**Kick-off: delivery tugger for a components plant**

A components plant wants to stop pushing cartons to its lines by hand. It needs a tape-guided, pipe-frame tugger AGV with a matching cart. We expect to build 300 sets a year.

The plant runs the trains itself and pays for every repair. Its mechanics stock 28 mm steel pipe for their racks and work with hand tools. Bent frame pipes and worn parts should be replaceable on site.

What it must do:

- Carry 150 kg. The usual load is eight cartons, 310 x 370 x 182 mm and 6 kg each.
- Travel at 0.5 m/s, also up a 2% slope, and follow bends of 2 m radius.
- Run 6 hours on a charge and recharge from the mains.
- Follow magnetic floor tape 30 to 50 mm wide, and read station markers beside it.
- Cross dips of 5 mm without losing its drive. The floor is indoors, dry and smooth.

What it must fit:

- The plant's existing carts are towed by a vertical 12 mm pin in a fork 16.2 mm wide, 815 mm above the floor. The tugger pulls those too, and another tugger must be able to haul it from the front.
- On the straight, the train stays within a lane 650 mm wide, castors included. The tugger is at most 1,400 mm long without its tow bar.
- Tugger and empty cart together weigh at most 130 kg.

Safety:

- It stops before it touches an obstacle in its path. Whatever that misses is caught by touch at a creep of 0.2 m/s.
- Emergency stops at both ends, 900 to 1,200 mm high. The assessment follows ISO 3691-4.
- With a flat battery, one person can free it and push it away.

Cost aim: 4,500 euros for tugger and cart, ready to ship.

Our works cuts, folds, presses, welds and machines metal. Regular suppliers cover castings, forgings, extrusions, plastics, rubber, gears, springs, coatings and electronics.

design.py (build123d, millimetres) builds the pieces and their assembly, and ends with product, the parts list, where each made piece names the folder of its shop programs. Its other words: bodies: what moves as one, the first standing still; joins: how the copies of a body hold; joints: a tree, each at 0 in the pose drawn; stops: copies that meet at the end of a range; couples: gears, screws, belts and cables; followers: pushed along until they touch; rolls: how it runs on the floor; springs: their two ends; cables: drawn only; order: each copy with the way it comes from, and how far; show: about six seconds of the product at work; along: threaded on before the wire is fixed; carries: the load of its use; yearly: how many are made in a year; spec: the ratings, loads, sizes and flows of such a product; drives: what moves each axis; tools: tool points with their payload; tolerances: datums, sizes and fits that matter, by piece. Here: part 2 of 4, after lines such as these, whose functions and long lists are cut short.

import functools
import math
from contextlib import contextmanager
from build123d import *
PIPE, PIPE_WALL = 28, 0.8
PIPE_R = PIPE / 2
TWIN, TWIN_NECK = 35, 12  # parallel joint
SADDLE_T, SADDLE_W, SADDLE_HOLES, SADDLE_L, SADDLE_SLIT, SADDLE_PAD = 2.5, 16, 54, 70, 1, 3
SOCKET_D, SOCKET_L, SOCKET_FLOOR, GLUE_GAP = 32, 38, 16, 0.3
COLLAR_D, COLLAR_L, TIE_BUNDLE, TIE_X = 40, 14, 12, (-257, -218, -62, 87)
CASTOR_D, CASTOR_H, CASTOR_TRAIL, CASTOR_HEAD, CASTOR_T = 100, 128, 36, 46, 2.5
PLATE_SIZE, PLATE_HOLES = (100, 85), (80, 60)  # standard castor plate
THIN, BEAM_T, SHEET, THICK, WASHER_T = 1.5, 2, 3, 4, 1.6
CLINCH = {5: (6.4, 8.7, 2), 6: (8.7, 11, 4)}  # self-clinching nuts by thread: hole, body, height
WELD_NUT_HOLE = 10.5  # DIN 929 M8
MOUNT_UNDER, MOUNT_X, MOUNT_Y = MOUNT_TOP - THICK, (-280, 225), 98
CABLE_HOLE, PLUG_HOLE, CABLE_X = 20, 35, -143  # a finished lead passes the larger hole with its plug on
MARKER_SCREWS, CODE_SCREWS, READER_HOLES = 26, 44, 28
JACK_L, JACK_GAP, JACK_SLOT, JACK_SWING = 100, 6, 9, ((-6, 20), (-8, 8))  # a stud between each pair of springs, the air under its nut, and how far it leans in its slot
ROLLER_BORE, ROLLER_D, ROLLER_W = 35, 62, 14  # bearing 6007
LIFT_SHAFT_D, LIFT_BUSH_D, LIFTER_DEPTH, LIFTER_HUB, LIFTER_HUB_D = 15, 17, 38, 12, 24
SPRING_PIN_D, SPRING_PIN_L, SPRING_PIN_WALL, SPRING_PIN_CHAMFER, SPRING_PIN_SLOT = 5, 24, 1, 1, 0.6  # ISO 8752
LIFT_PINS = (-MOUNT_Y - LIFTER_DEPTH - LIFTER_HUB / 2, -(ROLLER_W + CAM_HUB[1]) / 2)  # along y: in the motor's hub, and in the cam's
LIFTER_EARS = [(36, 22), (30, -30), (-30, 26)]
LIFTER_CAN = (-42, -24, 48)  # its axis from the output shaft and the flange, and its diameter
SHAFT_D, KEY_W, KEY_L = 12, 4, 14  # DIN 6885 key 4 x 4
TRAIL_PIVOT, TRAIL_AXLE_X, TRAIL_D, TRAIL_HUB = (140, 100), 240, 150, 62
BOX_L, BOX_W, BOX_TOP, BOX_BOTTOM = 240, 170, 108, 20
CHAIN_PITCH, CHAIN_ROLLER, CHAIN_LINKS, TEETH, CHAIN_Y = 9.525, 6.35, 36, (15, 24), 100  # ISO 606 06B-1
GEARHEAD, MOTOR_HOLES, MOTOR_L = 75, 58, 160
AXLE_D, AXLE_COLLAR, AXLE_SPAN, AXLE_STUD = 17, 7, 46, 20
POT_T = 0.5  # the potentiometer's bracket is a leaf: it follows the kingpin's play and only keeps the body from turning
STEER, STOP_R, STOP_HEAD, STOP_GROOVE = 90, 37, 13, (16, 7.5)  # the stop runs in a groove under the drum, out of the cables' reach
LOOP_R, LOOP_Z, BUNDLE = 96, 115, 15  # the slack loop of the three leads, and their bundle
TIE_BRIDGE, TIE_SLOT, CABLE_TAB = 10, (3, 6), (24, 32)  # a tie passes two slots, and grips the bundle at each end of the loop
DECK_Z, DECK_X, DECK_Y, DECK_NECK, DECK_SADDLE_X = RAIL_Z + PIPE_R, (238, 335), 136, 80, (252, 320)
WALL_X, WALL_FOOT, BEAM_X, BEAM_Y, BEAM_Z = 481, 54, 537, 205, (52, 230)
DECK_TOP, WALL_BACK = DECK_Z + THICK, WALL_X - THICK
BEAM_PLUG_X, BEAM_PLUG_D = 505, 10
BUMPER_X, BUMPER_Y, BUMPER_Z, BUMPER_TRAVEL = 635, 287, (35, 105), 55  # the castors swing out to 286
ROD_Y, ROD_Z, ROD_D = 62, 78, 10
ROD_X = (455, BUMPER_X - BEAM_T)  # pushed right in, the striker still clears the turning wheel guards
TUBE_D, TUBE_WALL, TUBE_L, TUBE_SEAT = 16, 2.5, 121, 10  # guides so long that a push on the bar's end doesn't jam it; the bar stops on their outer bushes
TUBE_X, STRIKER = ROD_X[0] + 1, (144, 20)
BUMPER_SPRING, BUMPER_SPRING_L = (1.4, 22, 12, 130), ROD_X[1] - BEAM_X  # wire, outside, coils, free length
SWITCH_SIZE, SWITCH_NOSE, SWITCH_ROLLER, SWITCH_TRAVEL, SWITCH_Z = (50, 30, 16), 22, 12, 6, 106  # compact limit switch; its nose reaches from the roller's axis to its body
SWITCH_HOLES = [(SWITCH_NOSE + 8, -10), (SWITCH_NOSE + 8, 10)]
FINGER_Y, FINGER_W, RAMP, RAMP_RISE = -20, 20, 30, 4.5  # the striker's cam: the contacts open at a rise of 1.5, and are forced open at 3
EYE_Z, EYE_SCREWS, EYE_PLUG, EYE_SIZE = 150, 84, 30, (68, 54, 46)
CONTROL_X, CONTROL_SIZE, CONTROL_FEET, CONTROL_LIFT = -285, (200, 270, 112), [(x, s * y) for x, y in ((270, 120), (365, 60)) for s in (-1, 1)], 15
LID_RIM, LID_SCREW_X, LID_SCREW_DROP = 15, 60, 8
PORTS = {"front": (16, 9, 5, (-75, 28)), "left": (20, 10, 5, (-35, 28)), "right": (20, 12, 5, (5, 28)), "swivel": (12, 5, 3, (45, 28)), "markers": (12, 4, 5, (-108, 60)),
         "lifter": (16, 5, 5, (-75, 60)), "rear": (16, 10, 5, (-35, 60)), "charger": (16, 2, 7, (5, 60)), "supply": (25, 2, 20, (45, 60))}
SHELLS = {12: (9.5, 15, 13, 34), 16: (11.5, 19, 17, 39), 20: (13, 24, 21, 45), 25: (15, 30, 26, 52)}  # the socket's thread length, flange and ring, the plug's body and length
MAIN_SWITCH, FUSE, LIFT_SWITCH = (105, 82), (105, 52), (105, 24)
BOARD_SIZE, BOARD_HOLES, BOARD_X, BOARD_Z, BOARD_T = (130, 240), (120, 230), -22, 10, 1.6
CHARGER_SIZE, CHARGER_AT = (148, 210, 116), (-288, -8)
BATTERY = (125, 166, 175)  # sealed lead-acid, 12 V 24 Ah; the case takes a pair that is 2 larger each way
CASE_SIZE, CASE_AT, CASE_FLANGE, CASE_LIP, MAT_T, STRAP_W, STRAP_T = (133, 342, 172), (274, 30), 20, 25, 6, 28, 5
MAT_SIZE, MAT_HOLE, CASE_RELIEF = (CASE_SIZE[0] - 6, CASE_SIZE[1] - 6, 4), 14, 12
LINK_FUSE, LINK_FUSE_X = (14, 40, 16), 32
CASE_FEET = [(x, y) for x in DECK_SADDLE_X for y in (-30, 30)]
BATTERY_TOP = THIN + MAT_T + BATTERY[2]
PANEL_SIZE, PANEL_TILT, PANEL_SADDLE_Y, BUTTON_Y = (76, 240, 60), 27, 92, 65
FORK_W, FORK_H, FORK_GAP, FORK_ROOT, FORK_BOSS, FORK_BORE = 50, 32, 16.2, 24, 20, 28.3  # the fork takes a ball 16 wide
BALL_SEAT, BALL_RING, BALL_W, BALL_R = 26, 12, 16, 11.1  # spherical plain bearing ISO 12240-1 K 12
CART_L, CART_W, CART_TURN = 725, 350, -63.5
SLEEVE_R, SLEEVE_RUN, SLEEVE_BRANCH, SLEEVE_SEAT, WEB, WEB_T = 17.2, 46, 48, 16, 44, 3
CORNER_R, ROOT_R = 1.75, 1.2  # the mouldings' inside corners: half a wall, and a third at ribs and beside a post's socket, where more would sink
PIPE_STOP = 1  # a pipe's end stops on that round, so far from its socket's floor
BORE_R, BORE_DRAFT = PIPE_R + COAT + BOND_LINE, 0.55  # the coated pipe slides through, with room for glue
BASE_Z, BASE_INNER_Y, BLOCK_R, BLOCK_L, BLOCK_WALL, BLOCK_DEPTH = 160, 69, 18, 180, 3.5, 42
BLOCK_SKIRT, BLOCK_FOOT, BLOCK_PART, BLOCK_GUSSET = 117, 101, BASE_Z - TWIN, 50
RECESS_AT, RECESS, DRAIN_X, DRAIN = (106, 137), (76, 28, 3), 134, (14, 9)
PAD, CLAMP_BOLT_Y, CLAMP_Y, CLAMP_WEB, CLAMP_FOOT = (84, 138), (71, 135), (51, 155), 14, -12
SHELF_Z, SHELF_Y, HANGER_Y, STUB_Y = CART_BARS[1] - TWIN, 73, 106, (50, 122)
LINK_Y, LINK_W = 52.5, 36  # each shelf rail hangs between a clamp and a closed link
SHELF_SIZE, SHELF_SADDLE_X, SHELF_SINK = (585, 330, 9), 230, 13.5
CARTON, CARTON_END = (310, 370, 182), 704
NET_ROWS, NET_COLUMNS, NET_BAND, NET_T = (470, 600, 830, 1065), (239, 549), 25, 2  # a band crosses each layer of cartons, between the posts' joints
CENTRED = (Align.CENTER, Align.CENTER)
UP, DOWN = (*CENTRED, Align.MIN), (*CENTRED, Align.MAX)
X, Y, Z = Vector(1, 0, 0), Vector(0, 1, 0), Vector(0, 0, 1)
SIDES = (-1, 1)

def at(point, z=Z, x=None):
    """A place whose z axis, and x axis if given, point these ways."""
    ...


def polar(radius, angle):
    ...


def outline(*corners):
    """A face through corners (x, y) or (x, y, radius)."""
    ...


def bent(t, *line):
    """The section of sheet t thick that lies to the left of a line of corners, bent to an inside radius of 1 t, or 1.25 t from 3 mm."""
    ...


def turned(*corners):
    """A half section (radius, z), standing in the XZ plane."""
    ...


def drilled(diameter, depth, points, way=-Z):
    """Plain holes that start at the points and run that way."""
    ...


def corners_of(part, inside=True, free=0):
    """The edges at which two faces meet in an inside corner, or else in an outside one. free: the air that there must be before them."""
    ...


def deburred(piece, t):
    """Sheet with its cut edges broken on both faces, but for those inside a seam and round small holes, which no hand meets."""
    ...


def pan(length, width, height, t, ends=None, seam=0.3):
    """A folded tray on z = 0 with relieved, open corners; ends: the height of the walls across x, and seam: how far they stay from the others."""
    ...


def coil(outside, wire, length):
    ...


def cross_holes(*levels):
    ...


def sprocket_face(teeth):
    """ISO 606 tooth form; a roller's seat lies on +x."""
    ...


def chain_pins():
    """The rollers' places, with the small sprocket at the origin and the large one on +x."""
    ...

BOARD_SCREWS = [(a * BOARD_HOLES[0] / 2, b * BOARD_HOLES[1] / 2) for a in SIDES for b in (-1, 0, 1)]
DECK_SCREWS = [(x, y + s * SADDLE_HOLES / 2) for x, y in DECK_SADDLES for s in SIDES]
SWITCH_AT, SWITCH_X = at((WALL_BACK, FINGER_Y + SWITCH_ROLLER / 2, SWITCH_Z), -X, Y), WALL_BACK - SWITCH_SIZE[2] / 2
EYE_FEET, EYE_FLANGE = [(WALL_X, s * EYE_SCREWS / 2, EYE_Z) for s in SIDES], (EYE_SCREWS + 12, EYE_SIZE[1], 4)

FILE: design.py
def make_deck():
    inner, outer = DECK_X
    with BuildPart() as deck:
        extrude(Plane.XZ * bent(THICK, (TUBE_X, WALL_FOOT), (WALL_X, WALL_FOOT), (WALL_X, DECK_TOP), (inner, DECK_TOP)), DECK_Y, both=True)
        half = [(inner, DECK_Y, 6), (outer, DECK_Y, 6), (outer, DECK_NECK, 6), (WALL_X + 5, DECK_NECK)]
        extrude(outline(*half, *[(x, -y, *r) for x, y, *r in half[::-1]]), DECK_TOP + 5, Z, mode=Mode.INTERSECT)
        add(drilled(6.6, THICK, [(*p, DECK_TOP) for p in DECK_SCREWS + CASE_FEET]) + drilled(CLINCH[6][0], THICK, [(*p, DECK_TOP) for p in CONTROL_FEET]), mode=Mode.SUBTRACT)
        add(drilled(TUBE_D + 0.3, THICK, [(WALL_X, s * ROD_Y, ROD_Z) for s in SIDES], -X) + drilled(CABLE_HOLE, THICK, [(WALL_X, 0, EYE_Z)], -X), mode=Mode.SUBTRACT)
        add(drilled(4, THICK, EYE_FEET + [(SWITCH_AT * Pos(*p, -THICK)).position for p in SWITCH_HOLES], -X), mode=Mode.SUBTRACT)
        with BuildSketch(Plane.YZ.offset(WALL_BACK)):  # the way of the striker's finger
            with Locations((FINGER_Y + (RAMP_RISE - FINGER_W) / 2, SWITCH_Z)):
                RectangleRounded(FINGER_W + RAMP_RISE + 5, THICK + 5, 2)
        extrude(amount=THICK, mode=Mode.SUBTRACT)
    return deck.part


def make_bumper_beam():
    (low, high), depth = BEAM_Z, BEAM_X - WALL_X
    with BuildPart() as beam:
        add(at((BEAM_X, 0, (low + high) / 2), -X, Z) * pan(high - low, 2 * BEAM_Y, depth, SHEET))
        with BuildSketch(Plane.XZ):  # the castors swing under its ends
            add(outline((WALL_X - 1, low - 1), (BEAM_X - 17, low - 1), (BEAM_X - 17, low + 12), (WALL_X - 1, low + 66)))
        extrude(amount=2 * BEAM_Y, both=True, mode=Mode.SUBTRACT)
        add(drilled(TUBE_D + 0.3, SHEET, [(BEAM_X, s * ROD_Y, ROD_Z) for s in SIDES], -X) + drilled(BEAM_PLUG_D, SHEET, [(BEAM_PLUG_X, 0, high)]), mode=Mode.SUBTRACT)
        with BuildSketch(Plane.YZ.offset(BEAM_X)):  # the obstacle sensor stands in this window
            with Locations((0, EYE_Z)):
                RectangleRounded(EYE_FLANGE[0] + 4, EYE_FLANGE[1] + 4, 5)
        extrude(amount=-SHEET, mode=Mode.SUBTRACT)
    return beam.part


def make_guide_tube():
    r, bore, seat = TUBE_D / 2, TUBE_D / 2 - TUBE_WALL, ROD_D / 2 + 1
    half = [(bore, TUBE_SEAT + 0.3), (seat, TUBE_SEAT), (seat, 0.4), (seat + 0.4, 0), (r, 0)]
    with BuildPart() as tube:  # a bush sits in each end; it also ties the foot of the beam to the deck's wall
        revolve(turned(*half, *[(x, TUBE_L - z) for x, z in half[::-1]]), Axis.Z)
    return tube.part


def make_bumper_bar():
    low, high = BUMPER_Z
    with BuildPart() as bar:  # it covers the castors, and stops on the guides' outer bushes
        add(at((BUMPER_X, 0, (low + high) / 2), -X, Y) * pan(2 * BUMPER_Y, high - low, 25, BEAM_T))
        add(drilled(6.6, BEAM_T, [(BUMPER_X, s * ROD_Y, ROD_Z) for s in SIDES], -X), mode=Mode.SUBTRACT)
    return bar.part


def make_bumper_rod():
    r, length = ROD_D / 2 - 0.05, ROD_X[1] - ROD_X[0]
    with BuildPart() as rod:
        revolve(turned((0, 13), (3, 13), (3, 0), (r - 0.5, 0), (r, 0.5), (r, length - 0.5), (r - 0.5, length), (3, length), (3, length - 13), (0, length - 13)), Axis.Z)
    return rod.part


def make_striker():
    """It ties the rods' inner ends. The ramp on its finger forces the switch open as the bumper goes in, and keeps it so through the whole stroke"""
    face, under, foot, tip = ROD_X[0], SWITCH_Z - THICK / 2, SWITCH_X + 2, SWITCH_X + BUMPER_TRAVEL + SWITCH_ROLLER / 2
    crest = foot + RAMP_RISE / math.tan(math.radians(RAMP))
    with BuildPart() as striker:
        with BuildSketch(Plane.YZ.offset(face)):
            with Locations((0, ROD_Z)):
                RectangleRounded(*STRIKER, 8)
        extrude(amount=-THICK)
        extrude(Plane.XZ.offset(-FINGER_Y) * bent(THICK, (face, ROD_Z), (face, under), (tip, under)), FINGER_W, -Y)
        extrude(Plane.XY.offset(under) * outline((foot, FINGER_Y), (tip, FINGER_Y), (tip, FINGER_Y + RAMP_RISE, 2), (crest, FINGER_Y + RAMP_RISE, 4)), THICK, Z)
        add(drilled(6.6, THICK, [(face, s * ROD_Y, ROD_Z) for s in SIDES], -X), mode=Mode.SUBTRACT)
    return striker.part


def make_bumper_spring():
    return coil(BUMPER_SPRING[1], BUMPER_SPRING[0], BUMPER_SPRING_L)


# ---------------------------------------------------------------- boxes

def make_control_box():
    length, width, height = CONTROL_SIZE
    with BuildPart() as box:
        add(pan(length, width, height, THIN, height + THIN))
        with BuildSketch(Plane.YZ.offset(length / 2)):
            for d, place in [(shell, place) for shell, *_, place in PORTS.values()] + [(12, place) for place in (MAIN_SWITCH, FUSE, LIFT_SWITCH)]:
                with Locations(place):
                    Circle(d / 2 + 0.15)
            with Locations((-20, 86)):  # vents
                with GridLocations(20, 0, 10, 1):
                    SlotOverall(15, 4, rotation=90)
        extrude(amount=-THIN, mode=Mode.SUBTRACT)
        add(drilled(6.6, THIN, [(-x - CONTROL_X, y, THIN) for x, y in CONTROL_FEET]) + drilled(4.2, THIN, [(BOARD_X + x, y, THIN) for x, y in BOARD_SCREWS]), mode=Mode.SUBTRACT)
        add(drilled(2.3, width, [(s * LID_SCREW_X, -width / 2, height - LID_SCREW_DROP) for s in SIDES], Y), mode=Mode.SUBTRACT)
    return box.part


def make_control_lid():
    length, width, _ = CONTROL_SIZE
    with BuildPart() as lid:  # drawn open side up
        add(pan(length + 4 * THIN + 0.2, width + 2 * THIN + 0.2, LID_RIM + THIN, THIN))
        add(drilled(3.4, 2 * width, [(s * LID_SCREW_X, -width, 2 * THIN + LID_SCREW_DROP) for s in SIDES], Y), mode=Mode.SUBTRACT)
    return lid.part


CASE_SCREWS, CASE_RELIEFS = ([(x - CASE_AT[0], y - CASE_AT[1]) for x, y in points] for points in (CASE_FEET, DECK_SCREWS))
STRAP_SCREWS = [(0, s * (CASE_SIZE[1] / 2 + CASE_FLANGE - 8)) for s in SIDES]


def make_battery_case():
    length, width, height = CASE_SIZE
    with BuildPart() as case:
        add(pan(length, width, height, THIN, CASE_LIP, seam=1.5))
        flange = extrude(Plane.YZ * bent(THIN, (width / 2, height), (width / 2, BATTERY_TOP - THIN), (width / 2 + CASE_FLANGE, BATTERY_TOP - THIN)), length / 2 - THIN - 0.3, both=True, mode=Mode.PRIVATE)
        add([flange, mirror(flange, Plane.XZ, mode=Mode.PRIVATE)])
        add(drilled(CASE_RELIEF, THIN, [(*p, THIN) for p in CASE_RELIEFS]), mode=Mode.SUBTRACT)  # room for the heads of the deck's screws
        add(drilled(CLINCH[6][0], THIN, [(*p, THIN) for p in CASE_SCREWS]) + drilled(5.5, THIN, [(*p, BATTERY_TOP) for p in STRAP_SCREWS]), mode=Mode.SUBTRACT)
    return case.part


def make_battery_case_side():
    with BuildPart() as side:  # the case is too deep and narrow to be folded from one blank
        with BuildSketch():
            RectangleRounded(CASE_SIZE[1], CASE_SIZE[2] - 6, 2, align=(Align.CENTER, Align.MAX))
        extrude(amount=THIN)
    return side.part


def make_battery_mat():
    with BuildPart() as mat:
        with BuildSketch():
            RectangleRounded(*MAT_SIZE)
            with Locations(*CASE_SCREWS, *CASE_RELIEFS):
                Circle(MAT_HOLE / 2, mode=Mode.SUBTRACT)
        extrude(amount=MAT_T)
    return mat.part


def make_battery_strap():
    half = [(-CASE_SIZE[1] / 2 - CASE_FLANGE, BATTERY_TOP), (-72, BATTERY_TOP), (-50, BATTERY_TOP + 38)]
    with BuildPart() as strap:  # it holds both batteries down, and rises into the handle that the pack is carried by
        extrude(Plane.YZ * bent(STRAP_T, *half, *[(-y, z) for y, z in half[::-1]]), STRAP_W / 2, both=True)
        add(drilled(5.5, STRAP_T, [(*p, BATTERY_TOP) for p in STRAP_SCREWS], Z), mode=Mode.SUBTRACT)
    return strap.part


def make_switch_box():
    height, width, depth = PANEL_SIZE
    with BuildPart() as box:  # its floor lies against the rail, and the buttons stand in the wall at +x
        add(pan(height, width, depth, THIN, depth + THIN))
        add(drilled(6.6, THIN, [(a * SADDLE_HOLES / 2, b * PANEL_SADDLE_Y, THIN) for a in SIDES for b in SIDES]), mode=Mode.SUBTRACT)
        add(drilled(22.3, THIN, [(height / 2, y, depth / 2) for y in (-BUTTON_Y, 0, BUTTON_Y)], -X), mode=Mode.SUBTRACT)
        add(drilled(10, THIN, [(-height / 2, -BUTTON_Y, depth / 2)], X) + drilled(2.3, width, [(s * 18, -width / 2, depth - LID_SCREW_DROP) for s in SIDES], Y), mode=Mode.SUBTRACT)
    return box.part


def make_switch_box_lid():
    height, width, _ = PANEL_SIZE
    end = width / 2 + THIN + 0.1
    with BuildPart() as lid:  # drawn open side up
        extrude(Plane.YZ * bent(THIN, (-end, LID_RIM + THIN), (-end, 0), (end, 0), (end, LID_RIM + THIN)), height / 2, both=True)
        add(drilled(3.4, 2 * width, [(s * 18, -width, 2 * THIN + LID_SCREW_DROP) for s in SIDES], Y), mode=Mode.SUBTRACT)
    return lid.part


# ---------------------------------------------------------------- cart

def sleeve_core(way, seat, mouth):
    """The room of a pipe that enters from that way, with its draft; behind its seat a narrower bore runs on to the joint's middle."""
    wide, floor, narrow = BORE_R + (mouth - seat) * math.tan(math.radians(BORE_DRAFT)), seat and seat - PIPE_STOP, BORE_R - 1.5
    with BuildPart() as core:
        revolve(at((0, 0, 0), way, Z) * turned((0, floor), (BORE_R, floor, seat and CORNER_R), (wide, mouth), (0, mouth)), Axis((0, 0, 0), way))
        if seat:
            revolve(at((0, 0, 0), way, Z) * turned((0, 0), (narrow, 0), (narrow + 0.16, seat), (0, seat)), Axis((0, 0, 0), way))
            Sphere(narrow)
    return core.part


SLEEVES = {"elbow": [(X, SLEEVE_SEAT, SLEEVE_BRANCH), (Y, SLEEVE_SEAT, SLEEVE_BRANCH)],
           "tee": [(Y, 0, SLEEVE_RUN), (-Y, 0, SLEEVE_RUN), (X, SLEEVE_SEAT, SLEEVE_BRANCH)],
           "cross": [(Y, 0, SLEEVE_RUN), (-Y, 0, SLEEVE_RUN), (X, SLEEVE_SEAT, SLEEVE_BRANCH), (-X, SLEEVE_SEAT, SLEEVE_BRANCH)]}


def sleeve_skin(kind):
    with BuildPart() as skin:
        if kind == "elbow":
            with BuildLine() as path:
                Polyline((SLEEVE_BRANCH, 0), (0, 0), (0, SLEEVE_BRANCH))
            sweep(Plane.YZ.offset(SLEEVE_BRANCH) * Face(Wire.make_circle(SLEEVE_R)), path.line, transition=Transition.ROUND)
        else:
            Cylinder(SLEEVE_R, 2 * SLEEVE_RUN, rotation=(90, 0, 0))
            add([drilled(2 * SLEEVE_R - 0.4, mouth, [(0, 0, 0)], way)[0] for way, seat, mouth in SLEEVES[kind] if seat])
        fillet(corners_of(skin.part), CORNER_R)
        ways, root, toe = [way for way, *_ in SLEEVES[kind]], SLEEVE_R - 2, SLEEVE_R + 2
        for a in [way.X for way in ways if way.X]:
            for b in [way.Y for way in ways if way.Y]:
                extrude(outline((a * root, b * root), (a * WEB, b * root), (a * WEB, b * toe), (a * toe, b * WEB), (a * root, b * WEB)), WEB_T / 2, both=True)
        fillet([edge for edge in corners_of(skin.part) if edge.bounding_box().size.Z < 0.1], WEB_T / 2)
    return skin.part


def sleeve_joint(kind):
    with BuildPart() as joint:
        add(sleeve_skin(kind))
        for sleeve in SLEEVES[kind]:
            add(sleeve_core(*sleeve), mode=Mode.SUBTRACT)
    return joint.part


def make_cart_elbow():
    return sleeve_joint("elbow")


def make_cart_tee():
    return sleeve_joint("tee")


def make_cart_cross():
    return sleeve_joint("cross")


PAD_HOLES = [(PAD[0] + a * PLATE_HOLES[0] / 2, PAD[1] + b * PLATE_HOLES[1] / 2) for a in SIDES for b in SIDES]
BLOCK_RAILS, BLOCK_TOP, CLAMP_Z = (BASE_INNER_Y, CART_W / 2), BASE_Z + BLOCK_R, BASE_Z - TWIN / 2


def block_pockets():
    """Two upright ovals, each for a pair of long rails; the shoulder toward the block's middle is cored out."""
    with BuildPart() as pockets:
        for y, s in zip(BLOCK_RAILS, (1, -1)):
            for x, r in ((BLOCK_L - BLOCK_DEPTH, BORE_R), (BLOCK_L, BORE_R + 0.4)):
                with BuildSketch(Plane.YZ.offset(x)):
                    add(outline((y - s * r, BLOCK_PART - r, r - 0.1), (y + s * r, BLOCK_PART - r, r - 0.1), (y + s * r, BASE_Z + r, 2), (y - s * r, BASE_Z + r, r - 0.1)))
            loft()
        fillet(pockets.edges().group_by(Axis.X)[0], CORNER_R)
    return pockets.part


def block_bolt_holes():
    return drilled(6.6, BLOCK_WALL + 1, [(PIPE_R, y, CLAMP_Z) for y in CLAMP_BOLT_Y], X)


BLOCK_LEAN = math.tan(math.radians(0.7))
BLOCK_WIDE, BLOCK_BACK = BLOCK_R + BLOCK_LEAN * TWIN, BLOCK_L - BLOCK_DEPTH - BLOCK_WALL


def block_hollow():
    """The room under a block's top; it follows the post's socket and the rails' pockets"""
    (inner, outer), wall, draft = BLOCK_RAILS, BLOCK_WALL, 0.6
    near, far, gap, front, rear = inner - BLOCK_WIDE + wall - 0.3, outer + BLOCK_WIDE - wall + 0.3, BLOCK_R - 1.4, PIPE_R + wall - 0.3, BLOCK_BACK + 1
    roof, shoulder, tongue, socket = BLOCK_TOP - wall, BLOCK_R - 1 - wall, BLOCK_L - wall + 0.6, BORE_R + wall - 0.4
    lean = (roof - BLOCK_FOOT) * math.tan(math.radians(draft))
    with BuildPart(mode=Mode.PRIVATE) as hollow:
        with BuildSketch(Plane.XY.offset(BLOCK_FOOT)):
            add(outline((front, near - wall), (rear, near - wall), (rear, inner + gap, wall), (tongue, inner + gap), (tongue, outer - gap), (rear, outer - gap, wall), (rear, far + wall),
                        (0, far + wall), (0, 2 * outer - far), (front, 2 * outer - far, 1)))
        extrude(amount=BLOCK_TOP - BLOCK_FOOT, taper=draft)
        extrude(Plane.YZ * outline((near, BLOCK_FOOT), (far, BLOCK_FOOT), (far - lean, roof, shoulder), (near + lean, roof, shoulder)), BLOCK_L, X, mode=Mode.INTERSECT)
        fillet([edge for edge in corners_of(hollow.part, inside=False) if edge.center().Z > CASTOR_H and edge.center().X > PAD[0]], CORNER_R)
        with Locations((0, outer, BLOCK_FOOT)):
            Cone(socket, socket + lean, roof - BLOCK_FOOT, rotation=(0, 0, 180), align=UP, mode=Mode.SUBTRACT)
    return hollow.part


def block_room():
    """The hollow less the castor's bosses and their ribs, with every corner rounded"""
    boss_x, boss_y = min(x for x, _ in PAD_HOLES), max(y for _, y in PAD_HOLES)
    with BuildPart(mode=Mode.PRIVATE) as room:
        add(block_hollow())
        for x, y in PAD_HOLES:
            with Locations((x, y, CASTOR_H)):
                Cone(5.7, 6.15, BLOCK_TOP - CASTOR_H, rotation=(0, 0, 180 * (x > boss_x)), align=UP, mode=Mode.SUBTRACT)
        for x in sorted({x for x, _ in PAD_HOLES}):  # a rib through each pair of bosses runs on to the outer wall
            extrude(Plane.XZ.offset(PLATE_HOLES[1] / 2 - PAD[1]) * outline((x - 1.3, CASTOR_H), (x + 1.3, CASTOR_H), (x + 1.75, BLOCK_TOP), (x - 1.75, BLOCK_TOP)), CART_W, Y, mode=Mode.SUBTRACT)
        for y in sorted({y for _, y in PAD_HOLES}):  # a lighter one ties the pairs
            extrude(Plane.YZ.offset(PAD[0]) * outline((y - 1, CASTOR_H), (y + 1, CASTOR_H), (y + 1.45, BLOCK_TOP - 1), (y - 1.45, BLOCK_TOP - 1)), PLATE_HOLES[0] / 2, both=True, mode=Mode.SUBTRACT)
        with BuildPart(mode=Mode.SUBTRACT):  # a deep one leads the post's moment to the nearest boss
            extrude(Plane.YZ * outline((boss_y - 1.5, BLOCK_FOOT), (boss_y + 1.5, BLOCK_FOOT), (boss_y + 2.2, BLOCK_TOP - 1), (boss_y - 2.2, BLOCK_TOP - 1)), boss_x, X)
            extrude(Plane.XZ * outline((0, BLOCK_FOOT + 4), (BLOCK_R + 1, BLOCK_FOOT + 4), (PAD[0] - PLATE_SIZE[0] / 2, CASTOR_H), (boss_x, CASTOR_H), (boss_x, BLOCK_TOP), (0, BLOCK_TOP)),
                    CART_W, both=True, mode=Mode.INTERSECT)
        fillet([edge for edge in corners_of(room.part, inside=False) if edge.center().Z > CASTOR_H + 1], ROOT_R)
    return room.part


def make_corner_block_right():
    (inner, outer), wall, part, wide, back = BLOCK_RAILS, BLOCK_WALL, BLOCK_PART, BLOCK_WIDE, BLOCK_BACK
    side = lambda z: wide - BLOCK_LEAN * abs(z - part)
    section = lambda y, low, corner: Plane.YZ * outline((y - side(low), low), (outer + side(low), low), (outer + wide, part), (outer + side(BLOCK_TOP), BLOCK_TOP, BLOCK_R - 1),
                                                        (y - side(BLOCK_TOP), BLOCK_TOP, corner), (y - wide, part))
    with BuildPart() as block:
        extrude(Pos(PIPE_R, 0, 0) * section(inner, BLOCK_SKIRT, BLOCK_R - 1), BLOCK_L - PIPE_R, X)
        with Locations(*[(back + wall, y, part) for y in BLOCK_RAILS]):
            Box(BLOCK_DEPTH, 2 * wide + 1, TWIN, align=(Align.MIN, Align.CENTER, Align.MAX), mode=Mode.SUBTRACT)
        add(drilled(2 * BLOCK_R, BLOCK_L - back, [(back, y, part) for y in BLOCK_RAILS], X))
        with BuildPart(mode=Mode.PRIVATE) as neck:  # the side wall runs on into the post's socket, and down it as a gusset
            extrude(section(outer, BLOCK_FOOT, 0), BLOCK_GUSSET, X)
            extrude(Plane.XZ * outline((0, BLOCK_FOOT + 3), (BLOCK_R, BLOCK_FOOT + 3), (BLOCK_GUSSET, BLOCK_SKIRT), (BLOCK_GUSSET, BLOCK_TOP), (0, BLOCK_TOP)), CART_W, both=True, mode=Mode.INTERSECT)
        add(neck.part)
        fillet([edge for edge in corners_of(block.part) if abs(edge.center().X - PIPE_R) < 0.01 and edge.center().Z > BLOCK_SKIRT + 1], CORNER_R)
        with Locations((0, outer, 0)):  # the post's socket
            add(revolve(turned((0, BLOCK_FOOT), (side(BLOCK_FOOT) + 0.05, BLOCK_FOOT, 3), (wide + 0.05, part), (side(BLOCK_TOP) + 0.05, BLOCK_TOP - 0.5), (0, BLOCK_TOP - 0.5)), Axis.Z, mode=Mode.PRIVATE))
        add(block_room(), mode=Mode.SUBTRACT)
        with Locations(*[(x, y, CASTOR_H) for x, y in PAD_HOLES]):
            add(revolve(turned((0, 0), (2.65, 0), (2.23, BLOCK_TOP - 3 - CASTOR_H, CORNER_R), (0, BLOCK_TOP - 3 - CASTOR_H)), Axis.Z, mode=Mode.PRIVATE), mode=Mode.SUBTRACT)
        with Locations((0, outer, BLOCK_FOOT + wall)):
            add(revolve(turned((0, 0), (BORE_R, 0, CORNER_R), (BORE_R + 0.7, BLOCK_TOP - BLOCK_FOOT), (0, BLOCK_TOP - BLOCK_FOOT)), Axis.Z, mode=Mode.PRIVATE), mode=Mode.SUBTRACT)
        with BuildPart(mode=Mode.SUBTRACT) as recess:  # the shallow recess in its top, and the slot in that
            with BuildSketch(Plane.XY.offset(BLOCK_TOP - 0.8)):
                with Locations(RECESS_AT):
                    RectangleRounded(*RECESS)
            extrude(amount=wall)
            fillet(recess.edges().group_by(Axis.Z)[0], ROOT_R)
        with BuildSketch(Plane.XY.offset(BLOCK_TOP)):
            with Locations((DRAIN_X, RECESS_AT[1])):
                SlotOverall(*DRAIN)
        extrude(amount=-wall - 0.1, mode=Mode.SUBTRACT)
        add([block_pockets(), *block_bolt_holes()], mode=Mode.SUBTRACT)
    return block.part


def make_corner_block_left():
    with BuildPart() as block:
        add(mirror(make_corner_block_right(), Plane.XZ, mode=Mode.PRIVATE))
    return block.part


def clamp_section(r, web, splay, rounded=0):
    """Two rails side by side, a web between them, and skirts that lean outward."""
    half = TWIN / 2
    with BuildSketch(mode=Mode.PRIVATE) as shape:
        with Locations((-half, 0), (half, 0)):
            Circle(r)
        Rectangle(TWIN, 2 * web)
        add(outline((-half - r, 0), (-half - r - splay, -20), (half + r + splay, -20), (half + r, 0)))
        if rounded:
            fillet(shape.vertices().filter_by_position(Axis.Y, web - 0.01, web + 0.01), rounded)
    return Plane.XZ * shape.sketch


def end_clamp_core():
    return extrude(clamp_section(PIPE_R, CLAMP_WEB - BLOCK_WALL, 1.1), (CLAMP_Y[1] - CLAMP_Y[0]) / 2 + 10, both=True, mode=Mode.PRIVATE)


def make_end_clamp():
    """It wraps both end rails; they lie along y, and it is drawn toward +z."""
    with BuildPart() as clamp:
        with BuildSketch(Plane.XY.offset(CLAMP_FOOT)):
            Rectangle(3 * TWIN, CLAMP_Y[1] - CLAMP_Y[0])
        extrude(amount=TWIN, taper=3)
        extrude(clamp_section(BLOCK_R - 0.4, CLAMP_WEB, 0.4, 2 * BLOCK_WALL), CART_W, both=True, mode=Mode.INTERSECT)
        add(end_clamp_core(), mode=Mode.SUBTRACT)
        add(drilled(6.6, BLOCK_WALL, [(0, s * (CLAMP_BOLT_Y[1] - CLAMP_BOLT_Y[0]) / 2, CLAMP_WEB) for s in SIDES]), mode=Mode.SUBTRACT)
    return clamp.part


def make_shelf_link():
    with BuildPart() as link:
        with BuildSketch():
            SlotCenterToCenter(TWIN, LINK_W)
            with GridLocations(TWIN, 0, 2, 1):
                Circle(BORE_R, mode=Mode.SUBTRACT)
        extrude(amount=THICK)
    return link.part


SHELF_SADDLES = [(a * SHELF_SADDLE_X, b * SHELF_Y) for a in SIDES for b in SIDES]
SHELF_SCREWS = [(x, y + s * SADDLE_HOLES / 2) for x, y in SHELF_SADDLES for s in SIDES]


def shelf_board():
    length, width, t = SHELF_SIZE
    with BuildPart(mode=Mode.PRIVATE) as board:
        with BuildSketch():
            RectangleRounded(length, width, 15)
        extrude(amount=t)
    return board.part


def make_shelf():
    with BuildPart() as shelf:
        add(shelf_board())
        with Locations(*[(*p, SHELF_SIZE[2]) for p in SHELF_SCREWS]):
            CounterSinkHole(3.3, SHELF_SINK / 2, counter_sink_angle=90)
    return shelf.part


# ---------------------------------------------------------------- bought parts

def revolved(*corners):
    with BuildPart() as part:
        revolve(turned(*corners), Axis.Z)
    return part.part


def ring(bore, outside, height):
    return revolved((bore / 2, 0), (outside / 2, 0), (outside / 2, height), (bore / 2, height))


def hexagon(flats, bore, height):
    with BuildPart() as nut:
        with BuildSketch():
            RegularPolygon(flats / 2, 6, major_radius=False)
            if bore:
                Circle(bore / 2, mode=Mode.SUBTRACT)
        extrude(amount=height)
    return nut.part


# head diameter, head height and key by standard and thread
HEADS = {"ISO7380": {3: (5.7, 1.65, 2), 4: (7.6, 2.2, 2.5), 5: (9.5, 2.75, 3), 6: (10.5, 3.3, 4)}, "ISO4762": {5: (8.5, 5, 4), 6: (10, 6, 5), 8: (STOP_HEAD, 8, 6)}, "ISO10642": {6: (13.44, 3.72, 4)},
         "ISO4017": {5: (8, 3.5, 0), 6: (10, 4, 0), 8: (13, 5.3, 0), 12: (18, 7.5, 0)}, "ISO4026": {4: (0, 0, 2), 5: (0, 0, 2.5), 6: (0, 0, 3)}, "TAPPING": {2.9: (5.5, 2.4, 0), 6.3: (12, 4.6, 0)}}
NUTS = {"Nut M4": ("ISO4032", 7, 4, 3.2), "Nut M5": ("ISO4032", 8, 5, 4.7), "Nut M6": ("ISO4032", 10, 6, 5.2), "Nut M8": ("ISO4032", 13, 8, 6.8), "Nut M12, thread lock": ("ISO4032", 18, 12, 10.8)}


def make_screw(standard, d, length):
    head, high, key = HEADS[standard][d]
    r, tip = d / 2, 0.8 * d if standard == "TAPPING" else 0.1 * d
    shank = [(0, -length), (0.1 * d if standard == "TAPPING" else r - tip, -length), (r, tip - length)]
    top = {"ISO4762": [(r, 0), (head / 2, 0), (head / 2, high, 0.1 * d), (0, high)], "ISO10642": [(r, -high), (head / 2, 0), (0, 0)], "ISO4017": [(r, 0), (0, 0)], "ISO4026": [(r, 0), (0, 0)]}.get(
        standard, [(r, 0), (head / 2, 0), (head / 2, 0.25 * high), (0.4 * head, 0.7 * high), (0.24 * head + 0.1, high), (0, high)])
    with BuildPart() as screw:
        revolve(turned(*shank, *top), Axis.Z)
        if standard == "ISO4017":
            add(hexagon(head, 0, high))
        else:
            with BuildSketch(Plane.XY.offset(0 if standard == "ISO10642" else high)):
                if key:
                    RegularPolygon(key / 2, 6, major_radius=False)
                else:
                    Rectangle(0.45 * head, 0.12 * head)
                    Rectangle(0.12 * head, 0.45 * head)
            extrude(amount=-0.38 * d, mode=Mode.SUBTRACT)
    return screw.part


def make_lock_nut(flats, d, body, high):
    with BuildPart() as nut:
        add(hexagon(flats, d, body))
        revolve(turned((d / 2, body), (0.47 * flats, body), (0.47 * flats, 0.4 * body + 0.6 * high), (0.4 * flats, high), (d / 2, high)), Axis.Z)
    return nut.part


def make_clinch_nut(d):
    shank, body, high = CLINCH[d]
    return revolved((d / 2, -0.9), (shank / 2, -0.9), (shank / 2, 0), (body / 2, 0), (body / 2, high), (d / 2, high))


def make_weld_nut():
    with BuildPart() as nut:
        add([hexagon(14, 8, 6.5), Pos(0, 0, -0.9) * ring(8, WELD_NUT_HOLE - 0.2, 0.9)])
    return nut.part

def make_wing_nut():
    with BuildPart() as nut:
        revolve(turned((0, 0), (8, 0), (6.4, 10.4), (0, 10.4)), Axis.Z)
        half = [(6, 3), (20, 14, 4), (18, 21, 4), (11, 20, 3), (5, 10)]
        extrude(Plane.XZ * outline(*half, *[(-x, *rest) for x, *rest in half[::-1]]), 1.6, both=True)
        Cylinder(4, 50, mode=Mode.SUBTRACT)
    return nut.part


def make_clip(bore, outside, t, gap):
    with BuildPart() as clip:
        add(ring(bore, outside, t))
        Box(outside, gap, 3 * t, align=(Align.MIN, *CENTRED), mode=Mode.SUBTRACT)
    return clip.part


def make_bush(bore, length, flange):
    return revolved((bore / 2, 1 - length), (bore / 2 + 0.8, 1 - length), (bore / 2 + 1.015, 1.5 - length), (bore / 2 + 1.015, 0), (flange / 2, 0), (flange / 2, 1), (bore / 2, 1))


def make_grommet(hole, bore, panel):
    r = hole / 2
    return revolved((bore / 2, -panel - 2), (r + 0.4, -panel - 2), (r + 1.4, -panel), (r, -panel), (r, 0), (r + 2.5, 0), (r + 2.5, 2, 0.8), (bore / 2, 2))


def make_cable_tie():
    with BuildPart() as tie:  # round a pipe along z and the cables that lie on its +x side
        for grow, mode in ((1.1, Mode.ADD), (0, Mode.SUBTRACT)):
            r, bundle = PIPE_R + grow, TIE_BUNDLE / 2 + grow
            nose, lean = PIPE_R + TIE_BUNDLE / 2, math.degrees(math.acos((r - bundle) / (PIPE_R + TIE_BUNDLE / 2)))
            (ax, ay), (bx, by) = polar(r, lean), polar(bundle, lean)
            with BuildSketch():
                Circle(r)
                add(outline((ax, -ay), (nose + bx, -by), (nose + bx, by), (ax, ay)))
                with Locations((nose, 0)):
                    Circle(bundle)
            extrude(amount=2.4, both=True, mode=mode)
        with Locations((PIPE_R + TIE_BUNDLE + 0.5, 0, 0)):
            Box(5, 7, 7.5, align=(Align.MIN, *CENTRED))
    return tie.part


def make_lead_tie():
    with BuildPart() as tie:  # round a bundle along z that lies on the +x side of a sheet, and through that one's slots
        for grow, mode in ((1.1, Mode.ADD), (0, Mode.SUBTRACT)):
            half, (bx, by) = TIE_BRIDGE / 2 + grow, polar(BUNDLE / 2 + grow, 2 * math.degrees(math.atan2(BUNDLE, TIE_BRIDGE)))
            with BuildSketch():
                add(outline((-SHEET - grow, -half), (0, -half), (BUNDLE / 2 + bx, -by), (BUNDLE / 2 + bx, by), (0, half), (-SHEET - grow, half)))
                with Locations((BUNDLE / 2, 0)):
                    Circle(BUNDLE / 2 + grow)
            extrude(amount=2.4, both=True, mode=mode)
        with Locations((BUNDLE + 0.5, 0, 0)):
            Box(5, 7, 7.5, align=(Align.MIN, *CENTRED))
    return tie.part


def make_hole_plug():
    r = BEAM_PLUG_D / 2
    return revolved((r - 1, -SHEET - 2), (r - 0.3, -SHEET - 2), (r + 0.5, -SHEET), (r, -SHEET), (r, 0), (r + 2, 0), (r + 2, 1.5, 1), (0, 1.5), (0, 0), (r - 1, 0))


def make_pipe_cap():
    bore = PIPE_R - PIPE_WALL
    ribs = [corner for z in (-8.5, -4) for corner in ((bore - 0.3, z - 2), (bore + 0.25, z), (bore - 0.3, z))]
    return revolved((bore - 1.4, -12), (bore - 0.5, -12), *ribs, (bore - 0.3, 0), (PIPE_R, 0), (PIPE_R, 2.4, 1.8), (0, 2.4), (0, 1.2), (bore - 1.4, 1.2))


def make_key():
    with BuildPart() as key:  # it lies along z in a shaft about z, on its -x side
        with BuildSketch(Plane.YZ.offset(2.5 - SHAFT_D / 2)):
            SlotOverall(KEY_L, KEY_W, rotation=90)
        extrude(amount=-KEY_W)
    return key.part


MOTOR_FACE = BOX_W / 2 - SHEET
SPROCKET_Z, SPROCKET_HUB, SPROCKET_L, TOOTH_W = CHAIN_Y - MOTOR_FACE, 34, 16, 5.3  # the hub lies toward the motor, clear of the tyre
SPROCKET_BACK, SPROCKET_SCREW = TOOTH_W / 2 - SPROCKET_L, -9  # from the teeth's middle
KEY_Z = SPROCKET_Z + SPROCKET_BACK + SPROCKET_L / 2
MOTOR_TAPS = [(a * MOTOR_HOLES / 2, b * MOTOR_HOLES / 2) for a in SIDES for b in SIDES]


def make_drive_motor():
    with BuildPart() as motor:  # gearhead, motor, brake and encoder; the flange lies on z = 0
        with BuildSketch():
            RectangleRounded(GEARHEAD, GEARHEAD, 6)
        extrude(amount=-45)
        revolve(turned((0, 3), (14, 3), (14, 0), (33, 0), (33, -125), (31, -125), (31, -127), (33, -127), (33, -147), (24, -147), (24, -MOTOR_L, 3), (0, -MOTOR_L)), Axis.Z)
        add(drilled(5, 12, [(*p, 0) for p in MOTOR_TAPS]) + drilled(15.2, 23, [(0, 0, 3)]), mode=Mode.SUBTRACT)
    return motor.part


def make_drive_motor_shaft():
    r, shoulder, end = SHAFT_D / 2 - 0.01, SPROCKET_Z + SPROCKET_BACK, SPROCKET_Z + TOOTH_W / 2 + 1
    with BuildPart() as shaft:
        revolve(turned((0, -20), (7.5, -20), (7.5, shoulder), (r, shoulder), (r, end - 0.5), (r - 0.5, end), (0, end)), Axis.Z)
        add(Pos(0, 0, KEY_Z) * make_key(), mode=Mode.SUBTRACT)
    return shaft.part


def make_motor_sprocket():
    with BuildPart() as sprocket:  # the teeth are centred on z = 0, and the keyway lies toward -x
        extrude(sprocket_face(TEETH[0]), TOOTH_W / 2, both=True)
        Cylinder(SPROCKET_HUB / 2, -SPROCKET_BACK, align=DOWN)
        Cylinder(SHAFT_D / 2, 3 * SPROCKET_L, mode=Mode.SUBTRACT)
        Box(SHAFT_D / 2 + 1.8, KEY_W, 3 * SPROCKET_L, align=(Align.MAX, *CENTRED), mode=Mode.SUBTRACT)
        add(drilled(5, SPROCKET_HUB / 2, [(0, 0, SPROCKET_SCREW)], Y), mode=Mode.SUBTRACT)
    return sprocket.part


def make_chain():
    pins = chain_pins()
    links = [Location((p + q) / 2, math.degrees(math.atan2(q.Y - p.Y, q.X - p.X))) for p, q in zip(pins, pins[1:] + pins[:1])]
    with BuildPart() as chain:
        for plates, z, t, high in ((links[::2], 2.86, 1.4, 8.26), (links[1::2], 4.26, 1.05, 8)):
            with BuildSketch(Plane.XY.offset(z), Plane.XY.offset(-z - t)):
                with Locations(*plates):
                    SlotCenterToCenter(CHAIN_PITCH, high)
            extrude(amount=t)
        with Locations(*pins):
            Cylinder(CHAIN_ROLLER / 2, 5.72)
            Cylinder(1.64, 13.5)
    return chain.part


def make_lift_motor():
    x, z, d = LIFTER_CAN
    with BuildPart() as motor:  # worm gearbox on z = 0, with the motor hanging toward +y
        Cylinder(33, LIFTER_DEPTH, align=DOWN)
        fillet(motor.edges().sort_by(Axis.Z)[0], 5)
        with BuildSketch():
            for ex, ez in LIFTER_EARS:
                SlotCenterPoint((ex / 2, -ez / 2), (ex, -ez), 15)
        extrude(amount=-6)
        add(at((x, 0, z), Y) * revolved((0, -14), (12, -14, 3), (12, 28), (d / 2 - 1, 34), (d / 2 - 1, 40), (d / 2 - 2.5, 40), (d / 2 - 2.5, 88), (d / 2 - 1, 88), (d / 2 - 1, 105, 4), (8, 105), (8, 110), (0, 110)))
        add(drilled(6.6, 6, [(ex, -ez, 0) for ex, ez in LIFTER_EARS]) + drilled(LIFTER_HUB_D + 0.2, LIFTER_DEPTH, [(0, 0, 0)]), mode=Mode.SUBTRACT)
    return motor.part


def make_lift_motor_shaft():
    with BuildPart() as sleeve:  # the hollow output
        add(Pos(0, 0, -LIFTER_DEPTH - LIFTER_HUB) * ring(LIFT_SHAFT_D, LIFTER_HUB_D, LIFTER_DEPTH + LIFTER_HUB - 5))
        add(cross_holes(LIFT_PINS[0] + MOUNT_Y), mode=Mode.SUBTRACT)
    return sleeve.part


def make_spring_pin(length):
    with BuildPart() as pin:
        with Locations((0, 0, -length / 2)):
            Cylinder(SPRING_PIN_D / 2, length)
            chamfer(pin.edges().filter_by(GeomType.CIRCLE), SPRING_PIN_CHAMFER, 0.5 * SPRING_PIN_WALL)
            Cylinder(SPRING_PIN_D / 2 - SPRING_PIN_WALL, length, mode=Mode.SUBTRACT)
        with Locations((0, -SPRING_PIN_D / 2, -length / 2)):
            Box(SPRING_PIN_SLOT, SPRING_PIN_D, length, mode=Mode.SUBTRACT)
    return pin.part


def make_potentiometer():
    with BuildPart() as pot:  # its face lies on z = 0
        revolve(turned((0, -10), (12, -10, 1), (12, 0), (4, 0), (4, 8), (3.05, 8), (3.05, -6), (0, -6)), Axis.Z)
        with Locations((14, 0, -3)):
            with GridLocations(0, 7.5, 1, 3):
                Box(14, 2.5, 0.6)
    return pot.part


def wheel_section(radius, rim, width):
    return revolved((rim, -width / 2), (radius, -width / 2, width / 4), (radius, width / 2, width / 4), (rim, width / 2))


def wheel_centre(bore, rim, width, boss, length):
    half = [(bore / 2, length / 2), (boss, length / 2), (boss, width / 5), (rim - 4, width / 5), (rim - 3, width / 2), (rim, width / 2)]
    return revolved(*[(r, -z) for r, z in half], *half[::-1])


def make_trailing_wheel_centre():
    hub, half = TRAIL_HUB / 2, AXLE_SPAN / 2 - 0.2
    side = [(AXLE_D / 2 + 0.03, half), (18, half, 1), (18, half - 3), (hub - 5, half - 3), (hub - 4, half - 1), (hub, half - 1, 1)]
    return revolved(*[(r, -z, *c) for r, z, *c in side], *side[::-1])


def make_castor_stem():
    return revolved((0, -10), (8.5, -10), (8.5, -8), (6, -8), (6, -5), (CASTOR_HEAD / 2 - 2, -5), (CASTOR_HEAD / 2 - 2, 0, 2.5), (6, 0), (6, 24), (5, 25), (0, 25))


def castor_legs(top, trail, width, hub):
    """The legs of a castor's fork under z = top, with its axle."""
    z = CASTOR_D / 2 - CASTOR_H
    with BuildPart() as legs:
        for s in SIDES:
            with BuildSketch(Plane.XZ.offset(s * (hub + CASTOR_T) / 2)):
                with Locations((0, top - 6)):
                    Rectangle(width, 12)
                with Locations((trail, z)):
                    Circle(11)
                make_hull()
            extrude(amount=CASTOR_T / 2, both=True)
            add(at((trail, s * (hub / 2 + CASTOR_T), z), s * Y) * hexagon(13, 0, 4.5))
        add(drilled(8, hub, [(trail, -hub / 2, z)], Y))
    return legs.part


def make_castor_fork(hub, top):
    with BuildPart() as fork:
        with BuildSketch(Plane.XY.offset(top)):
            Circle(CASTOR_HEAD / 2 + 1)
            Rectangle(CASTOR_HEAD - 6, hub + 2 * CASTOR_T)
        extrude(amount=-14)
        with Locations((0, 0, top - CASTOR_T)):
            Cylinder(hub / 2, 14, align=DOWN, mode=Mode.SUBTRACT)
            with Locations((0, 0, -3)):
                Box(2 * CASTOR_HEAD, hub, 14, align=(Align.MIN, Align.CENTER, Align.MAX), mode=Mode.SUBTRACT)
        Cylinder(6.1, 60, mode=Mode.SUBTRACT)
        add(castor_legs(top - 2, CASTOR_TRAIL, CASTOR_HEAD - 6, hub))
    return fork.part


def castor_plate():
    with BuildPart() as plate:
        with BuildSketch():
            RectangleRounded(*PLATE_SIZE, 8)
            with GridLocations(*PLATE_HOLES, 2, 2):
                Circle(4, mode=Mode.SUBTRACT)
        extrude(amount=-CASTOR_T)
    return plate.part


def make_swivel_plate():
    with BuildPart() as plate:
        add(castor_plate())
        revolve(turned((0, -13), (8.5, -13), (8.5, -11), (6, -11), (6, -8), (CASTOR_HEAD / 2 + 2, -8), (CASTOR_HEAD / 2 + 4, -CASTOR_T), (0, -CASTOR_T)), Axis.Z)
    return plate.part


def make_fixed_bracket():
    with BuildPart() as bracket:
        add([castor_plate(), castor_legs(-1, 0, 56, 36)])
    return bracket.part


def make_brake_pedal():
    z, hub = CASTOR_D / 2 - CASTOR_H, 18 + CASTOR_T
    with BuildPart() as pedal:
        extrude(Plane.XZ * outline((26, z + 22), (26, z + 12), (60, z + 2), (96, z + 4), (118, z + 20), (126, z + 22), (126, z + 27), (92, z + 27), (60, z + 22)), hub + 4, both=True)
        Box(2 * (CASTOR_TRAIL + CASTOR_D / 2 + 4), 2 * hub, 2 * CASTOR_H, mode=Mode.SUBTRACT)
    return pedal.part


def make_eye_bearing_ring():
    with BuildPart() as race:
        Cylinder(BALL_SEAT / 2, BALL_RING)
        Sphere(BALL_R + 0.05, mode=Mode.SUBTRACT)
    return race.part


def make_eye_bearing_ball():
    with BuildPart() as ball:
        Sphere(BALL_R)
        Box(BALL_SEAT, BALL_SEAT, BALL_W, mode=Mode.INTERSECT)
        Cylinder(6.03, 20, mode=Mode.SUBTRACT)
    return ball.part


def make_hitch_pin():
    with BuildPart() as pin:
        revolve(turned((0, -FORK_H - 12), (4.5, -FORK_H - 12), (5.97, -FORK_H - 9), (5.97, 0), (8.5, 0), (8.5, 3), (4, 3), (4, 14, 2), (0, 14)), Axis.Z)
        with Locations((0, 0, 24)):
            Torus(15, 1.15, rotation=(90, 0, 0))
        with Locations((0, 4.7, -FORK_H - 1.8)):  # its sprung ball stands out under the fork
            Sphere(2)
    return pin.part


def make_reader():
    with BuildPart() as reader:
        with BuildSketch():
            RectangleRounded(40, 22, 3)
            with GridLocations(READER_HOLES, 0, 2, 1):
                Circle(2.25, mode=Mode.SUBTRACT)
        extrude(amount=12)
    return reader.part


def make_obstacle_sensor():
    with BuildPart() as sensor:
        with BuildSketch():
            RectangleRounded(*EYE_FLANGE[:2], 4)
            with GridLocations(EYE_SCREWS, 0, 2, 1):
                Circle(2.25, mode=Mode.SUBTRACT)
        extrude(amount=EYE_FLANGE[2])
        Box(*EYE_SIZE, align=UP)
        chamfer(sensor.edges().group_by(Axis.Z)[-1].filter_by(Axis.Y), 10)
        with Locations((0, 0, EYE_SIZE[2])):  # its window
            Box(42, 30, 2, mode=Mode.SUBTRACT)
        Cylinder(7, EYE_PLUG, align=DOWN)  # its lead ends in an M12 plug
    return sensor.part


def make_limit_switch():
    length, width, thick = SWITCH_SIZE
    mouth = (SWITCH_ROLLER / 2 + SWITCH_TRAVEL, 0, thick / 2)
    with BuildPart() as switch:  # it lies on z = 0, with its free roller on the z axis
        with Locations((SWITCH_NOSE + length / 2, 0)):
            Box(length, width, thick, align=UP)
        add(drilled(12, SWITCH_NOSE, [mouth], X))
        add(drilled(8.1, SWITCH_NOSE, [mouth], X) + drilled(4.3, thick, [(*p, thick) for p in SWITCH_HOLES]), mode=Mode.SUBTRACT)
    return switch.part


def make_plunger():
    with BuildPart() as plunger:
        with Locations((0, 0, SWITCH_SIZE[2] / 2)):
            Cylinder(SWITCH_ROLLER / 2, 5, rotation=(90, 0, 0))
        add(drilled(8, SWITCH_NOSE + 4, [(-2, 0, SWITCH_SIZE[2] / 2)], X))
    return plunger.part


def make_panel_socket(shell):
    (front, flange, *_), r = SHELLS[shell], shell / 2
    return revolved((0, -12), (r - 1, -12), (r - 1, -2.5), (flange / 2, -2.5), (flange / 2, 0), (r, 0), (r, front), (r - 2, front), (r - 2, 2), (0, 2))


def make_cable_plug(shell):
    (front, collar, body, length), r = SHELLS[shell], shell / 2
    return revolved((0, 2.5), (r - 2.1, 2.5), (r - 2.1, front), (r, front), (r, 5.5), (collar / 2, 5.5), (collar / 2, front + 4), (body / 2, front + 5), (body / 2, length - 12), (body / 3, length - 8), (body / 3, length), (0, length))


def make_main_switch():
    with BuildPart() as switch:  # the panel's back lies on z = 0
        Box(28, 17, 24, align=DOWN)
        revolve(turned((0, 0), (6, 0), (6, 11), (3, 13), (3.5, 24, 2), (0, 24)), Axis.Z)
    return switch.part


def make_battery():
    width, length, height = BATTERY
    with BuildPart() as battery:
        with BuildSketch():
            RectangleRounded(width, length, 4)
        extrude(amount=height)
        with Locations(*[(-width / 2 + 18, s * (length / 2 - 18), height) for s in SIDES]):  # terminals in their boots
            Box(26, 22, 16, align=UP)
        fillet(battery.edges().group_by(Axis.Z)[-1], 4)
    return battery.part


def make_link_fuse():
    with BuildPart() as holder:
        with BuildSketch():
            RectangleRounded(*LINK_FUSE[:2], 3)
        extrude(amount=LINK_FUSE[2])
        fillet(holder.edges().group_by(Axis.Z)[-1], 2)
    return holder.part


def make_charger_case():
    width, length, height = CHARGER_SIZE
    with BuildPart() as case:
        with BuildSketch(Plane.XZ):
            with Locations((0, 4 + height / 2)):
                RectangleRounded(width, height, 4)
        extrude(amount=length / 2 - 3, both=True)
        with GridLocations(width - 30, length - 40, 2, 2):
            Cylinder(8, 4, align=UP)
        with BuildSketch(Plane.YZ.offset(width / 2 - 1.5), Plane.YZ.offset(-width / 2)):  # louvres
            with Locations((0, height / 2)):
                with GridLocations(62, 13, 3, 6):
                    SlotOverall(50, 4)
        extrude(amount=1.5, mode=Mode.SUBTRACT)
        with Locations((0, 0, height + 4)):  # the heads of its cover's screws
            with GridLocations(width - 30, length - 30, 2, 2):
                Cone(3.8, 2.2, 2, align=UP)
    return case.part


def make_charger_panel():
    width, length, height = CHARGER_SIZE
    face = Plane.XZ.offset(length / 2 + 3)
    with BuildPart() as panel:
        with BuildSketch(face):
            with Locations((0, 4 + height / 2)):
                RectangleRounded(width, height, 4)
        extrude(amount=-6)
        with BuildSketch(face):
            with Locations((0, 4 + height / 2)):
                RectangleRounded(width - 10, height - 10, 2)
        extrude(amount=-3, mode=Mode.SUBTRACT)
        with BuildSketch(face.offset(-3)):  # switches, fuse and lamps
            with Locations((-42, 42), (-16, 42)):
                RectangleRounded(18, 32, 2)
            with Locations((10, 42)):
                Circle(9)
            with Locations((42, 92), (42, 74), (42, 56)):
                Circle(4)
            with Locations((46, 24)):
                Rectangle(38, 14)
        extrude(amount=3)
    return panel.part


def make_charger_handle():
    top = CHARGER_SIZE[2] + 4
    with BuildPart() as handle:
        extrude(Plane.YZ * outline((-56, top), (-56, top + 28, 16), (56, top + 28, 16), (56, top), (46, top), (46, top + 20, 8), (-46, top + 20, 8), (-46, top)), 7, both=True)
    return handle.part


def make_carton():
    length, width, height = CARTON
    with BuildPart() as carton:
        Box(length - 2, width, height, align=UP)
        chamfer(carton.edges(), 2)
        with Locations((0, 0, height)):  # the seam of its flaps
            Box(2, width, 3, mode=Mode.SUBTRACT)
    return carton.part


def make_side_net():
    y, middle = PIPE_R + NET_T / 2, (NET_ROWS[0] + NET_ROWS[-1]) / 2
    with BuildPart() as net:  # its loops lie round two posts, at x = 0 and at the cart's length; the cartons stand toward -y
        with Locations(*[(x, 0, z) for x in (0, CART_L) for z in NET_ROWS]):
            Cylinder(PIPE_R + NET_T, NET_BAND)
            Cylinder(PIPE_R, NET_BAND, mode=Mode.SUBTRACT)
        with Locations(*[(CART_L / 2, y, z) for z in NET_ROWS]):
            Box(CART_L, NET_T / 2, NET_BAND)
        with Locations(*[(x, y, middle) for x in NET_COLUMNS]):
            Box(NET_BAND, NET_T / 2, NET_ROWS[-1] - NET_ROWS[0])
    return net.part


# ---------------------------------------------------------------- parts list

MAKERS, PIECES = {}, {}
BLACK, IVORY, GREY, CREAM, ZINC = "#18181a paint", "#ece4c8 plastic", "#45464a plastic", "#dedac6 paint", "zinc steel"
S235, S355, DC01, FREE_CUTTING, ALUMINIUM = "mild steel S235", "structural steel S355", "steel DC01", "free-cutting steel 11SMnPb30", "aluminium 6061-T6"


# Sheet that is too large or too limp to tumble, by its thickness: the flat blanks run through a brush machine
BRUSHED = {"Battery strap": STRAP_T, "Top mount": THICK, "Drive frame": SHEET, "Bumper beam": SHEET, "Bumper bar": BEAM_T, "Potentiometer bracket": POT_T,
           **dict.fromkeys(("Battery case", "Battery case side", "Control box", "Control lid", "Switch box", "Switch box lid", "Wheel guard", "Guard lid"), THIN)}


def made(name, material, finish, maker=None, **more):
    folder = name.lower().replace(" ", "_")
    maker = maker or globals()["make_" + folder]
    MAKERS[name] = (lambda: deburred(maker(), BRUSHED[name])) if name in BRUSHED else maker
    PIECES[name] = {"folder": folder, "material": material, "finish": finish, **more}
    return name


def bought(name, sold_as, maker, material=None, finish=None, grams=None, **more):
    MAKERS[name] = maker
    PIECES[name] = {"bought": sold_as, **{k: v for k, v in dict(material=material, finish=finish, grams=grams, **more).items() if v}}
    return name


def thread(d, pitch, start, end, male=False):
    return {"male": male, "d": d, "pitch": pitch, "from": list(start), "to": list(end)}


def screw(standard, d, length, lock=None):
    """Machine screws are locked against shaking, unless lock is empty."""
    kind = {"ISO7380": "Button screw", "ISO4762": "Cap screw", "ISO10642": "Countersunk screw", "ISO4017": "Bolt", "ISO4026": "Set screw", "TAPPING": "Tapping screw"}[standard]
    size = f"{d}x{length}" if standard == "TAPPING" else f"M{d}x{length}"
    if lock is None and standard != "TAPPING":
        lock = "thread lock" if d > 4 else "nylon patch"
    return bought(f"{kind} {size}" + f", {lock}" * bool(lock), f"{standard} {size}", lambda: make_screw(standard, d, length), length=length)


for kind in ("Tee", "Cross", "Parallel"):
    made(f"{kind} joint cap", DC01, BLACK)
    made(f"{kind} joint base", DC01, BLACK)
for name in ("Pipe saddle", "Wheel guard", "Guard lid", "Bumper beam", "Bumper bar", "Battery case", "Battery case side"):
    made(name, DC01, BLACK)
for name in ("Drive frame", "Top mount", "Saddle pad", "Guide tube", "Striker", "Shelf link", "Cable tab"):
    made(name, S235, BLACK)
for name in ("Tray", "Tray cheek", "Lift bar", "Trailing arm", "Wheel box", "Rocker yoke", "Deck", "Battery strap"):
    made(name, S355, BLACK)
for name in ("Control box", "Control lid", "Switch box", "Switch box lid"):
    made(name, DC01, CREAM)
for name in ("Pivot pin", "Kingpin", "Rocker pin", "Lift shaft", "Stub axle", "Trailing stub axle", "Bumper rod"):
    made(name, "steel C45", ZINC)
for name in ("Lift cam", "Wheel sprocket", "Wheel hub", "Tow eye"):
    made(name, "steel C45", "blackened steel")
for name in ("Tow knuckle", "Cart coupling", "Swivel housing"):
    made(name, ALUMINIUM, "black anodised aluminium")
for name in ("Cart elbow", "Cart tee", "Cart cross"):
    made(name, "ASA", GREY)
for name in ("Corner block right", "Corner block left", "End clamp"):
    made(name, "ASA", "#8d8f93 plastic")
for name in ("Suspension spring", "Bumper spring"):
    made(name, "spring steel", ZINC)
for name in ("Guide bracket", "Code bracket", "Potentiometer bracket"):
    made(name, "stainless steel 304", "stainless steel")
for name in ("Guide board", "Control board"):
    made(name, "FR4", "green")
made("Bearing spacer", ALUMINIUM, "aluminium")
made("Pipe socket", FREE_CUTTING, "blackened steel", threads=[thread(12, 1.75, (0, 0, 0), (0, 0, SOCKET_FLOOR))])
made("Spring seat", "acetal (POM)", "black plastic")
made("Stop collar", ALUMINIUM, CREAM)
made("Marker bracket", "aluminium 5052-H32", "aluminium")
made("Rating plate", "aluminium 5052-H32", "aluminium")
made("Drive tyre", "rubber NR", "black rubber")
made("Battery mat", "rubber NR", "black rubber")
made("Guide sensor case", "PA12", "black plastic")
made("Shelf", "plywood", "birch")

for name, (standard, *sizes) in NUTS.items():
    bought(name, f"{standard} M{sizes[1]}", functools.partial(hexagon, *sizes))
for sizes in ((10, 6, 5.2, 7), (18, 12, 10.8, 14.4)):
    bought(f"Lock nut M{sizes[1]}", f"ISO7040 M{sizes[1]}", functools.partial(make_lock_nut, *sizes))
for d in CLINCH:
    bought(f"Clinch nut M{d}", f"CLINCH M{d}", functools.partial(make_clinch_nut, d))
bought("Weld nut M8", "hexagon weld nut DIN 929 M8, unplated", make_weld_nut, S235, BLACK, 6, threads=[thread(8, 1.25, (0, 0, -0.9), (0, 0, 6.5))])
for size, (bore, land, outside, width) in {6003: (17, 22.8, 35, 10), 6005: (25, 32, 47, 12)}.items():
    bought(f"Bearing {size} inner ring", f"BEARING {size}", functools.partial(ring, bore, land, width))
    bought(f"Bearing {size} outer ring", f"BEARING {size}", functools.partial(ring, land + 0.5, outside, width))
ROLLER = f"deep groove ball bearing 6007-2RS, {ROLLER_BORE} x {ROLLER_D} x {ROLLER_W}, sealed"
bought("Bearing 6007 inner ring", ROLLER, lambda: ring(ROLLER_BORE, 44, ROLLER_W), "bearing steel", "steel", 55)
bought("Bearing 6007 outer ring", ROLLER, lambda: ring(44.5, ROLLER_D, ROLLER_W), "bearing steel", "steel", 105)
bought("Jack stud", f"drawn-arc weld stud ISO 13918 M8 x {JACK_L}, unplated", lambda: revolved((0, 0), (5.5, 0), (5.5, 2.5), (4, 3), (4, JACK_L - 0.6), (3.4, JACK_L), (0, JACK_L)), S235, "steel", 35,
       threads=[thread(8, 1.25, (0, 0, JACK_L), (0, 0, 8), True)])
bought("Wing nut", "self-locking wing nut M8, nylon insert", make_wing_nut, "zinc steel", ZINC, 15, threads=[thread(8, 1.25, (0, 0, 0), (0, 0, 10.4))])
for name, length, grams in (("Spring pin", SPRING_PIN_L, 2.2), ("Tow bar pin", PIPE, 2.6)):
    bought(name, f"slotted spring pin ISO 8752 5 x {length}, heavy duty, 17.54 kN", functools.partial(make_spring_pin, length), "spring steel", "blackened steel", grams)
bought("Washer M6", "ISO7089 M6", lambda: ring(6.4, 12, WASHER_T))
bought("Washer M8", "ISO7089 M8", lambda: ring(8.4, 16, WASHER_T))
bought("Washer M12", "ISO7089 M12", lambda: ring(13, 24, 2.5))
bought("Pin clip", "DIN6799 6", lambda: make_clip(6, 12, 0.7, 5.3))
bought("Axle circlip", "shaft circlip DIN 471 17 x 1, groove 16.2 x 1.1", lambda: make_clip(16.2, 20.8, 1, 3.3), "spring steel", "blackened steel", 0.8, flexible=True)
bought("Kingpin circlip", "shaft circlip DIN 471 25 x 1.2, groove 23.9 x 1.3", lambda: make_clip(23.9, 29.9, 1.2, 4.2), "spring steel", "blackened steel", 1.8, flexible=True)
bought("Cam circlip", "shaft circlip DIN 471 35 x 1.5, groove 33 x 1.6", lambda: make_clip(33, 40.8, 1.5, 5), "spring steel", "blackened steel", 4.1, flexible=True)
bought("Hub circlip", "bore circlip DIN 472 35 x 1.5, groove 37 x 1.6", lambda: make_clip(30.2, 37, 1.5, 8), "spring steel", "blackened steel", 3.5, flexible=True)
